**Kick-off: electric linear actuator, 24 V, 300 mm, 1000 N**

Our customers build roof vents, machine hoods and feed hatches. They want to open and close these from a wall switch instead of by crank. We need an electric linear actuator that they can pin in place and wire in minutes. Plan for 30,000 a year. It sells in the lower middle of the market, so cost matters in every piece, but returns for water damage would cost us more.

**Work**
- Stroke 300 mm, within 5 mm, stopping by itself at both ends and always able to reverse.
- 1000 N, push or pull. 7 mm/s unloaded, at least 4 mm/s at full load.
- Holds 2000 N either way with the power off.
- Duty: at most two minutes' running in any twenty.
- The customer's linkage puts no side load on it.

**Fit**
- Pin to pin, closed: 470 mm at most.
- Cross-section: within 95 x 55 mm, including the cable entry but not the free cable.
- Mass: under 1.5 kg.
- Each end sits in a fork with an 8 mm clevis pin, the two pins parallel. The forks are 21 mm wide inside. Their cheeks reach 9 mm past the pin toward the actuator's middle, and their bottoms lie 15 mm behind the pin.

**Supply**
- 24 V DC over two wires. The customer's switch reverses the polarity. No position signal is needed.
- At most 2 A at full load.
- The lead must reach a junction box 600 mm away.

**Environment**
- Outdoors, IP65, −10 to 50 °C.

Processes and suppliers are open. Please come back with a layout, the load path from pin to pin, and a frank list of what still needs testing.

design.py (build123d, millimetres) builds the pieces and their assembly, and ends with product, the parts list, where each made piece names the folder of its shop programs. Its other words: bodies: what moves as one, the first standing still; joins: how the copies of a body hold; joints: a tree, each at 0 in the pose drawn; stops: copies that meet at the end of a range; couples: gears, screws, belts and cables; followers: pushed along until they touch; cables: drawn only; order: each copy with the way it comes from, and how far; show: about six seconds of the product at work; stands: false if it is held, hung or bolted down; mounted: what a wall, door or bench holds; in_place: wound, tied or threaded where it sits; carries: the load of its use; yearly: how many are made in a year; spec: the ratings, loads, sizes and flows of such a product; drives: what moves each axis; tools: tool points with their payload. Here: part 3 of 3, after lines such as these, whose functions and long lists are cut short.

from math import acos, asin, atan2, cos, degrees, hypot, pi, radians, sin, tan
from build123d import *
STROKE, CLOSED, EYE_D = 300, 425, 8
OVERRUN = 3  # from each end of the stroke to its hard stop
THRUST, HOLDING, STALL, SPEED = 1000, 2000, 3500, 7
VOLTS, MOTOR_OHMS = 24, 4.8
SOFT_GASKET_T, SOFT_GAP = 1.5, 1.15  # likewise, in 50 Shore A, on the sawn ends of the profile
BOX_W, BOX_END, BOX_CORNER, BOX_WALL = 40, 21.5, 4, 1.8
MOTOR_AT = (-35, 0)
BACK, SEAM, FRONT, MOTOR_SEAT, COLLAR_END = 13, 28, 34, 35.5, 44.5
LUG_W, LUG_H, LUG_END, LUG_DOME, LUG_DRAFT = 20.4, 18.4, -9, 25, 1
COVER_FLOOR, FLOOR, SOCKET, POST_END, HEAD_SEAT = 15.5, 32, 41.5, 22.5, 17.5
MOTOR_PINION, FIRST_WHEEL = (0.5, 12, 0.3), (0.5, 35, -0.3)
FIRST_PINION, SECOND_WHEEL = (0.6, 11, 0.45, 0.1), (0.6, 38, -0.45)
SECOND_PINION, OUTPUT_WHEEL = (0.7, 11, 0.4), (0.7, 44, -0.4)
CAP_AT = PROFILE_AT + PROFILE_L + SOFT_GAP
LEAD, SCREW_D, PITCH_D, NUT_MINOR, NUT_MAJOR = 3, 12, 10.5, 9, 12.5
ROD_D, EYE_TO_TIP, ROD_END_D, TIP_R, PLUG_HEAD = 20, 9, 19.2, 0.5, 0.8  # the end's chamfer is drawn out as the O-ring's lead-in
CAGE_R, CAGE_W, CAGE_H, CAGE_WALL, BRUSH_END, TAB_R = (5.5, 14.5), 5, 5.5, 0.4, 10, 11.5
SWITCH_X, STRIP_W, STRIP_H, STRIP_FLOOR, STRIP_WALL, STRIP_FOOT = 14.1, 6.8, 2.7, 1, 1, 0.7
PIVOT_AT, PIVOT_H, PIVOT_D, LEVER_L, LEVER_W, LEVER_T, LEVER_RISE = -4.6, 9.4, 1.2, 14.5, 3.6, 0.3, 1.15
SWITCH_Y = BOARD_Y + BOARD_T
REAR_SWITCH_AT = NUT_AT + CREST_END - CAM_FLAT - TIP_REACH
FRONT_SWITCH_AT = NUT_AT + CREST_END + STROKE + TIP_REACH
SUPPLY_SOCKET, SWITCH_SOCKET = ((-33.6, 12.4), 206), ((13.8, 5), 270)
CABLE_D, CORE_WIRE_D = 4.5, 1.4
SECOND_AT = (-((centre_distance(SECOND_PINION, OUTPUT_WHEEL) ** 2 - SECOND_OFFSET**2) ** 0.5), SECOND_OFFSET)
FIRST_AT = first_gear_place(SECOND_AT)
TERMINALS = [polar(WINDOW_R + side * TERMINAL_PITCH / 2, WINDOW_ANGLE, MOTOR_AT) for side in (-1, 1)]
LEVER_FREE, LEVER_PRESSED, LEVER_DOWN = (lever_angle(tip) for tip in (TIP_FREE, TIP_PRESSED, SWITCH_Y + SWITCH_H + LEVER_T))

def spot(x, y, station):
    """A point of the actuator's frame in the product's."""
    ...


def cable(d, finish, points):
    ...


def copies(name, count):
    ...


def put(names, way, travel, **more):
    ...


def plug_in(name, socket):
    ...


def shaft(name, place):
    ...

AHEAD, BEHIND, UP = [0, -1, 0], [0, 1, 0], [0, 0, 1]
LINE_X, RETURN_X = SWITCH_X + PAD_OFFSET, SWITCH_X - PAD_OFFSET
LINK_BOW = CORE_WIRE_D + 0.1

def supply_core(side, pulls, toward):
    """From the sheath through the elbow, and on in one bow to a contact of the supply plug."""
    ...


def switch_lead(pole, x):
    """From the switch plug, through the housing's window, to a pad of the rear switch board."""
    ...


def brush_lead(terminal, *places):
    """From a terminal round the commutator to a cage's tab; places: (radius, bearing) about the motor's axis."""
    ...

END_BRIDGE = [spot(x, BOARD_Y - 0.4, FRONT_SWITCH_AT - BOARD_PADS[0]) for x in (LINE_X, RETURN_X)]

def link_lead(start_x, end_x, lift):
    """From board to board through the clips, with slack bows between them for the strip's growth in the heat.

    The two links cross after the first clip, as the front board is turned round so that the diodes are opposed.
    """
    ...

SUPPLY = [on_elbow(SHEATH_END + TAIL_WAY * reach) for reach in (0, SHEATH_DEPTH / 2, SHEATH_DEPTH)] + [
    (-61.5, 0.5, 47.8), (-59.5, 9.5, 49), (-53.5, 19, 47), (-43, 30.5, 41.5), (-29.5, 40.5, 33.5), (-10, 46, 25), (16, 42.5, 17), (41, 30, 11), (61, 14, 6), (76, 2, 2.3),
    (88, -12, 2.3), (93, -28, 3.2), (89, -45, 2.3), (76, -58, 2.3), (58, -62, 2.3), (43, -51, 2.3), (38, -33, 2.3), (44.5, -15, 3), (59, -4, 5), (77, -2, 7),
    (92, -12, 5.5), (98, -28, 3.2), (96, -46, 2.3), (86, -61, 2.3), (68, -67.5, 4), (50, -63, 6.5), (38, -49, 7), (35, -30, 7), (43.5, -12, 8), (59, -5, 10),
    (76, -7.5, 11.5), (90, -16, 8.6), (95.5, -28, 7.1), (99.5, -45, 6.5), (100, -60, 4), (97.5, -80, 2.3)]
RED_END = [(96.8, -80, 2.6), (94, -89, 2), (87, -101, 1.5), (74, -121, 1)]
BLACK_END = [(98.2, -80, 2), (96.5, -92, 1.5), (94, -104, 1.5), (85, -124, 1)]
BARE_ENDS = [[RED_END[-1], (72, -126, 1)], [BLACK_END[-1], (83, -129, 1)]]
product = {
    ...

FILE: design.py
    "joins": [
        ["Rod plug-1", "Rod-1", "glue"],
        ["Rod-1", "Drive nut-1", "stake"],
        ["First wheel-1", "First pinion-1", "overmould"],
        ["Motor pinion-1", "Motor armature-1", "press"],
        ["Motor bush-1", "Motor bell-1", "press"],
        ["Motor bush-2", "Motor end cover-1", "press"],
        *[[pin, "Gear housing-1", "press"] for pin in copies("Gear pin", 2)],
        *[[cage, "Brush card-1", "stake"] for cage in copies("Brush cage", 2)],
        # The magnets are bonded on a mandrel that is keyed to the tube, and magnetised on it
        *[[magnet, "Motor tube-1", "glue"] for magnet in copies("Motor magnet", 2)],
        *[[f"Limit switch-{k}", f"Switch board-{k}", "solder"] for k in (1, 2)],
        *[[f"Switch diode-{k}", f"Switch board-{k}", "solder"] for k in (1, 2)],
        *[["Switch strip-1", board, "stake"] for board in copies("Switch board", 2)],
        *[[socket, "Link board-1", "solder"] for socket in copies("Lead socket", 2) + copies("Motor socket", 2)],
        *[[f"Lead plug-{k}", f"Lead socket-{k}", "snap"] for k in (1, 2)],
    ],
    "joints": [
        {"name": "stroke", "type": "slide", "on": "body", "moves": "rod", "at": spot(0, 0, CAP_AT), "axis": AHEAD, "range": [-OVERRUN, STROKE + OVERRUN]},
        shaft("screw", (0, 0)),
        shaft("second gear", SECOND_AT),
        shaft("first gear", FIRST_AT),
        shaft("rotor", MOTOR_AT),
        {"name": "rear switch", "type": "hinge", "on": "body", "moves": "rear lever", "at": spot(SWITCH_X, SWITCH_Y + PIVOT_H, REAR_SWITCH_AT + PIVOT_AT),
         "axis": [-1, 0, 0], "range": [LEVER_DOWN - LEVER_PRESSED, LEVER_FREE - LEVER_PRESSED]},
        {"name": "front switch", "type": "hinge", "on": "body", "moves": "front lever", "at": spot(SWITCH_X, SWITCH_Y + PIVOT_H, FRONT_SWITCH_AT - PIVOT_AT),
         "axis": [1, 0, 0], "range": [LEVER_DOWN - LEVER_FREE, 0]},
    ],
    "stops": [
        {"joint": "stroke", "at": -OVERRUN, "between": ["Drive nut-1", "Thrust bearing shaft washer-2"]},
        {"joint": "stroke", "at": STROKE + OVERRUN, "between": ["Drive nut-1", "Tip guide-1"]},
    ],
    "couples": [
        {"follows": "screw", "drive": "stroke", "ratio": -360 / LEAD, "between": ["Lead screw-1", "Drive nut-1"]},
        {"follows": "second gear", "drive": "screw", "ratio": -OUTPUT_WHEEL[1] / SECOND_PINION[1], "between": ["Second gear-1", "Output gear-1"]},
        {"follows": "first gear", "drive": "second gear", "ratio": -SECOND_WHEEL[1] / FIRST_PINION[1], "between": ["First pinion-1", "Second gear-1"]},
        {"follows": "rotor", "drive": "first gear", "ratio": -FIRST_WHEEL[1] / MOTOR_PINION[1], "between": ["Motor pinion-1", "First wheel-1"]},
    ],
    "followers": [
        {"joint": "rear switch", "between": ["Switch lever-1", "Drive nut-1"], "toward": 1},
        {"joint": "front switch", "between": ["Switch lever-2", "Drive nut-1"], "toward": 1},
    ],
    # 45 mN m x 40.3 x 0.73 for the gears gives 1.3 N m, which the screw turns into 1000 N; 5600 rpm unloaded gives 7 mm/s.
    # The thread takes a lithium grease, NLGI 2, without PTFE or moly, for a friction of 0.10 to 0.14: it locks above 0.09 and lifts up to 0.15.
    # The grease there, on the gears and on the nut's keys is not drawn
    "drives": [{"joint": "stroke", "by": ["Motor magnet-1", "Motor armature-1"], "rated": THRUST, "peak": STALL, "speed": SPEED, "brake": False}],
    "tools": [{"on": "Rod-1", "at": spot(0, 0, CLOSED), "payload_kg": 102}],
    # One rail: 24 V DC, 1.6 A at rated load and 5 A at start or stall, from the user's reversing switch and 2 A slow fuse; red to plus extends.
    # Motor: red core > supply plug > link board > switch plug > red lead > rear switch > red link > front switch > bridge > blue link >
    # rear board > blue lead > switch plug > link board > outer terminal > one brush; the other brush > inner terminal > link board > black core.
    # All leads are 0.5 mm2; plugs, boards, switches, diodes and brushes bear the 5 A.
    # Limit switches: each opens the motor's circuit 1 mm before its end of the stroke, midway between the loaded and the unloaded motor's coast;
    # the diode across it lets the motor reverse.
    # There is no driver, brake, encoder or fan.
    "cables": [
        cable(CABLE_D, "black rubber", SUPPLY),
        cable(CORE_WIRE_D, "red plastic", RED_END),
        cable(CORE_WIRE_D, "black plastic", BLACK_END),
        *[cable(0.8, "tin", end) for end in BARE_ENDS],
        cable(CORE_WIRE_D, "red plastic", supply_core(1, (3.2, 2.2), (-40, 8.9, 29.2))),
        cable(CORE_WIRE_D, "black plastic", supply_core(-1, (2.7, 3.4), (-41.1, 6.5, 26.6))),
        cable(CORE_WIRE_D, "red plastic", switch_lead(-1, LINE_X)),
        cable(CORE_WIRE_D, "red plastic", link_lead(LINE_X, RETURN_X, LINK_BOW)),
        cable(CORE_WIRE_D, "blue plastic", link_lead(RETURN_X, LINE_X, 0)),
        cable(0.8, "tin", END_BRIDGE),
        cable(CORE_WIRE_D, "blue plastic", switch_lead(1, RETURN_X)),
        cable(CORE_WIRE_D, "blue plastic", brush_lead(TERMINALS[1], (12, 203), (TAB_R, 181))),
        cable(CORE_WIRE_D, "black plastic", brush_lead(TERMINALS[0], (9, 260), (9.3, 295), (10.2, 330), (TAB_R, 359))),
    ],
    # The strip comes with its leads and their plug, which goes ahead through the housing's window; the cable comes with its elbow and plug.
    # The cam can't pass over a switch, so the strip is laid beside the nut, its end in the collar, and the profile slides over both.
    "order": [
        {"put": ["Gear housing-1"]},
        put(copies("Gear pin", 2), BEHIND, 25),
        {"group": "motor", "steps": [
            {"put": ["Motor bell-1"]},
            put("Motor bush-1", AHEAD, 20),
            put(["Brush card-1", *copies("Brush cage", 2), *copies("Carbon brush", 2), *copies("Brush spring", 2), *copies("Motor terminal", 2)], AHEAD, 25),
            put(copies("Card screw", 2), AHEAD, 15),
            put(["Motor armature-1", "Motor winding-1"], AHEAD, 40),
            put("Motor pinion-1", BEHIND, 15),
            put("Motor gasket-1", AHEAD, 85),
            {"group": "field", "steps": [{"put": ["Motor tube-1"]}, put(copies("Motor magnet", 2), AHEAD, 60)]},
            put("@field", AHEAD, 85),
            {"group": "end", "steps": [{"put": ["Motor end cover-1"]}, put("Motor bush-2", BEHIND, 10), put("Motor gasket-2", BEHIND, 10)]},
            put("@end", AHEAD, 15),
            put(copies("Tie screw", 2), BEHIND, 105),
            put("Bell gasket-1", BEHIND, 25),
        ]},
        put("@motor", AHEAD, 35),
        put(copies("Motor screw", 2), BEHIND, 25),
        {"group": "spindle", "steps": [
            {"put": ["Lead screw-1"]},
            put("Drive nut-1", AHEAD, 363),
            put("Tip guide-1", AHEAD, 10),
            put("Tip washer-1", AHEAD, 10),
            put("Tip screw-1", AHEAD, 15),
            {"group": "push rod", "steps": [{"put": ["Rod-1"]}, put("Rod plug-1", AHEAD, 25)]},
            put("@push rod", AHEAD, 340),
            put("Spacer-2", BEHIND, 55),
            put(["Thrust bearing shaft washer-2", "Thrust bearing housing washer-2"], BEHIND, 50),
        ]},
        put("@spindle", AHEAD, 120),
        put(["Thrust bearing shaft washer-1", "Thrust bearing housing washer-1"], BEHIND, 45),
        put("Bearing shim-1", BEHIND, 40),
        put(["Front bearing inner ring-1", "Front bearing outer ring-1"], BEHIND, 40),
        put("Profile gasket-1", AHEAD, 400),
        {"group": "switches", "steps": [
            *[{"group": f"board {k}", "steps": [{"put": [f"Switch board-{k}"]}, put(f"Switch diode-{k}", UP, 10), put([f"Limit switch-{k}", f"Switch lever-{k}"], UP, 10)]} for k in (1, 2)],
            {"put": ["Switch strip-1"]},
            put("@board 1", UP, 10),
            put("@board 2", UP, 10),
        ]},
        {"put": ["@switches"], "path": [[0, -SOFT_GASKET_T, -STRIP_FLOOR], [0, SOCKET - COLLAR_END, 0], [BOX_END, 0, 0]]},
        put("Profile-1", AHEAD, 400),
        put(copies("Profile screw", 4), BEHIND, 50),
        put("Profile gasket-2", AHEAD, 35),
        put("Guide bush-1", AHEAD, 45),
        put("Rod seal-1", AHEAD, 35),
        put("Front cap-1", AHEAD, 35),
        put(copies("Screw seal", 4), AHEAD, 30),
        put(copies("Cap screw", 4), AHEAD, 45),
        {"group": "link", "steps": [{"put": ["Link board-1"]}, put(copies("Lead socket", 2) + copies("Motor socket", 2), BEHIND, 10)]},
        put("@link", BEHIND, 30),
        put(copies("Link screw", 2), BEHIND, 30),
        plug_in("Lead plug-2", SWITCH_SOCKET),
        put("Spacer-1", BEHIND, 30),
        put("Second gear-1", BEHIND, 30),
        put("Output gear-1", BEHIND, 25),
        put(["Rear bearing inner ring-1", "Rear bearing outer ring-1"], BEHIND, 20),
        put("Lock nut-1", BEHIND, 12),
        {"group": "first gear", "steps": [{"put": ["First pinion-1"]}, put("First wheel-1", BEHIND, 15)]},
        put("@first gear", BEHIND, 30),
        put("Seam gasket-1", BEHIND, 25),
        plug_in("Lead plug-1", SUPPLY_SOCKET),
        put("Cable elbow-1", BEHIND, 30),
        put("Rear cover-1", BEHIND, 25),
        put([*copies("Sealing ring", 3), "Small sealing ring-1"], BEHIND, 30),
        put([*copies("Cover screw", 3), "Stay screw-1"], BEHIND, 40),
        {"put": ["Rubber band-1"], "in_place": "tied"},
    ],
    "show": [{"move": {"stroke": STROKE}, "seconds": 3, "steady": True}, {"move": {"stroke": 0}, "seconds": 3, "steady": True}],
    "carries": [{"on": ["Rod-1"], "newtons": THRUST, "way": BEHIND}],
    "stands": False,
    "mounted": ["Rear cover-1"],
    "spec": {
        "size": [None, CLOSED + EYE_TO_TIP - LUG_END, None],
        "grams": 1240,
        "volts": VOLTS,
        "watts": 38,
        "ip": 65,
        "work": [{"drive": "rotor", "by": "motor", "out": "stroke", "travel": STROKE, "newtons": THRUST, "rated": 45}],
        "loads": [{"on": "Rod-1", "newtons": HOLDING, "way": way, "at": spot(0, 0, CLOSED)} for way in (AHEAD, BEHIND)],
    },
}
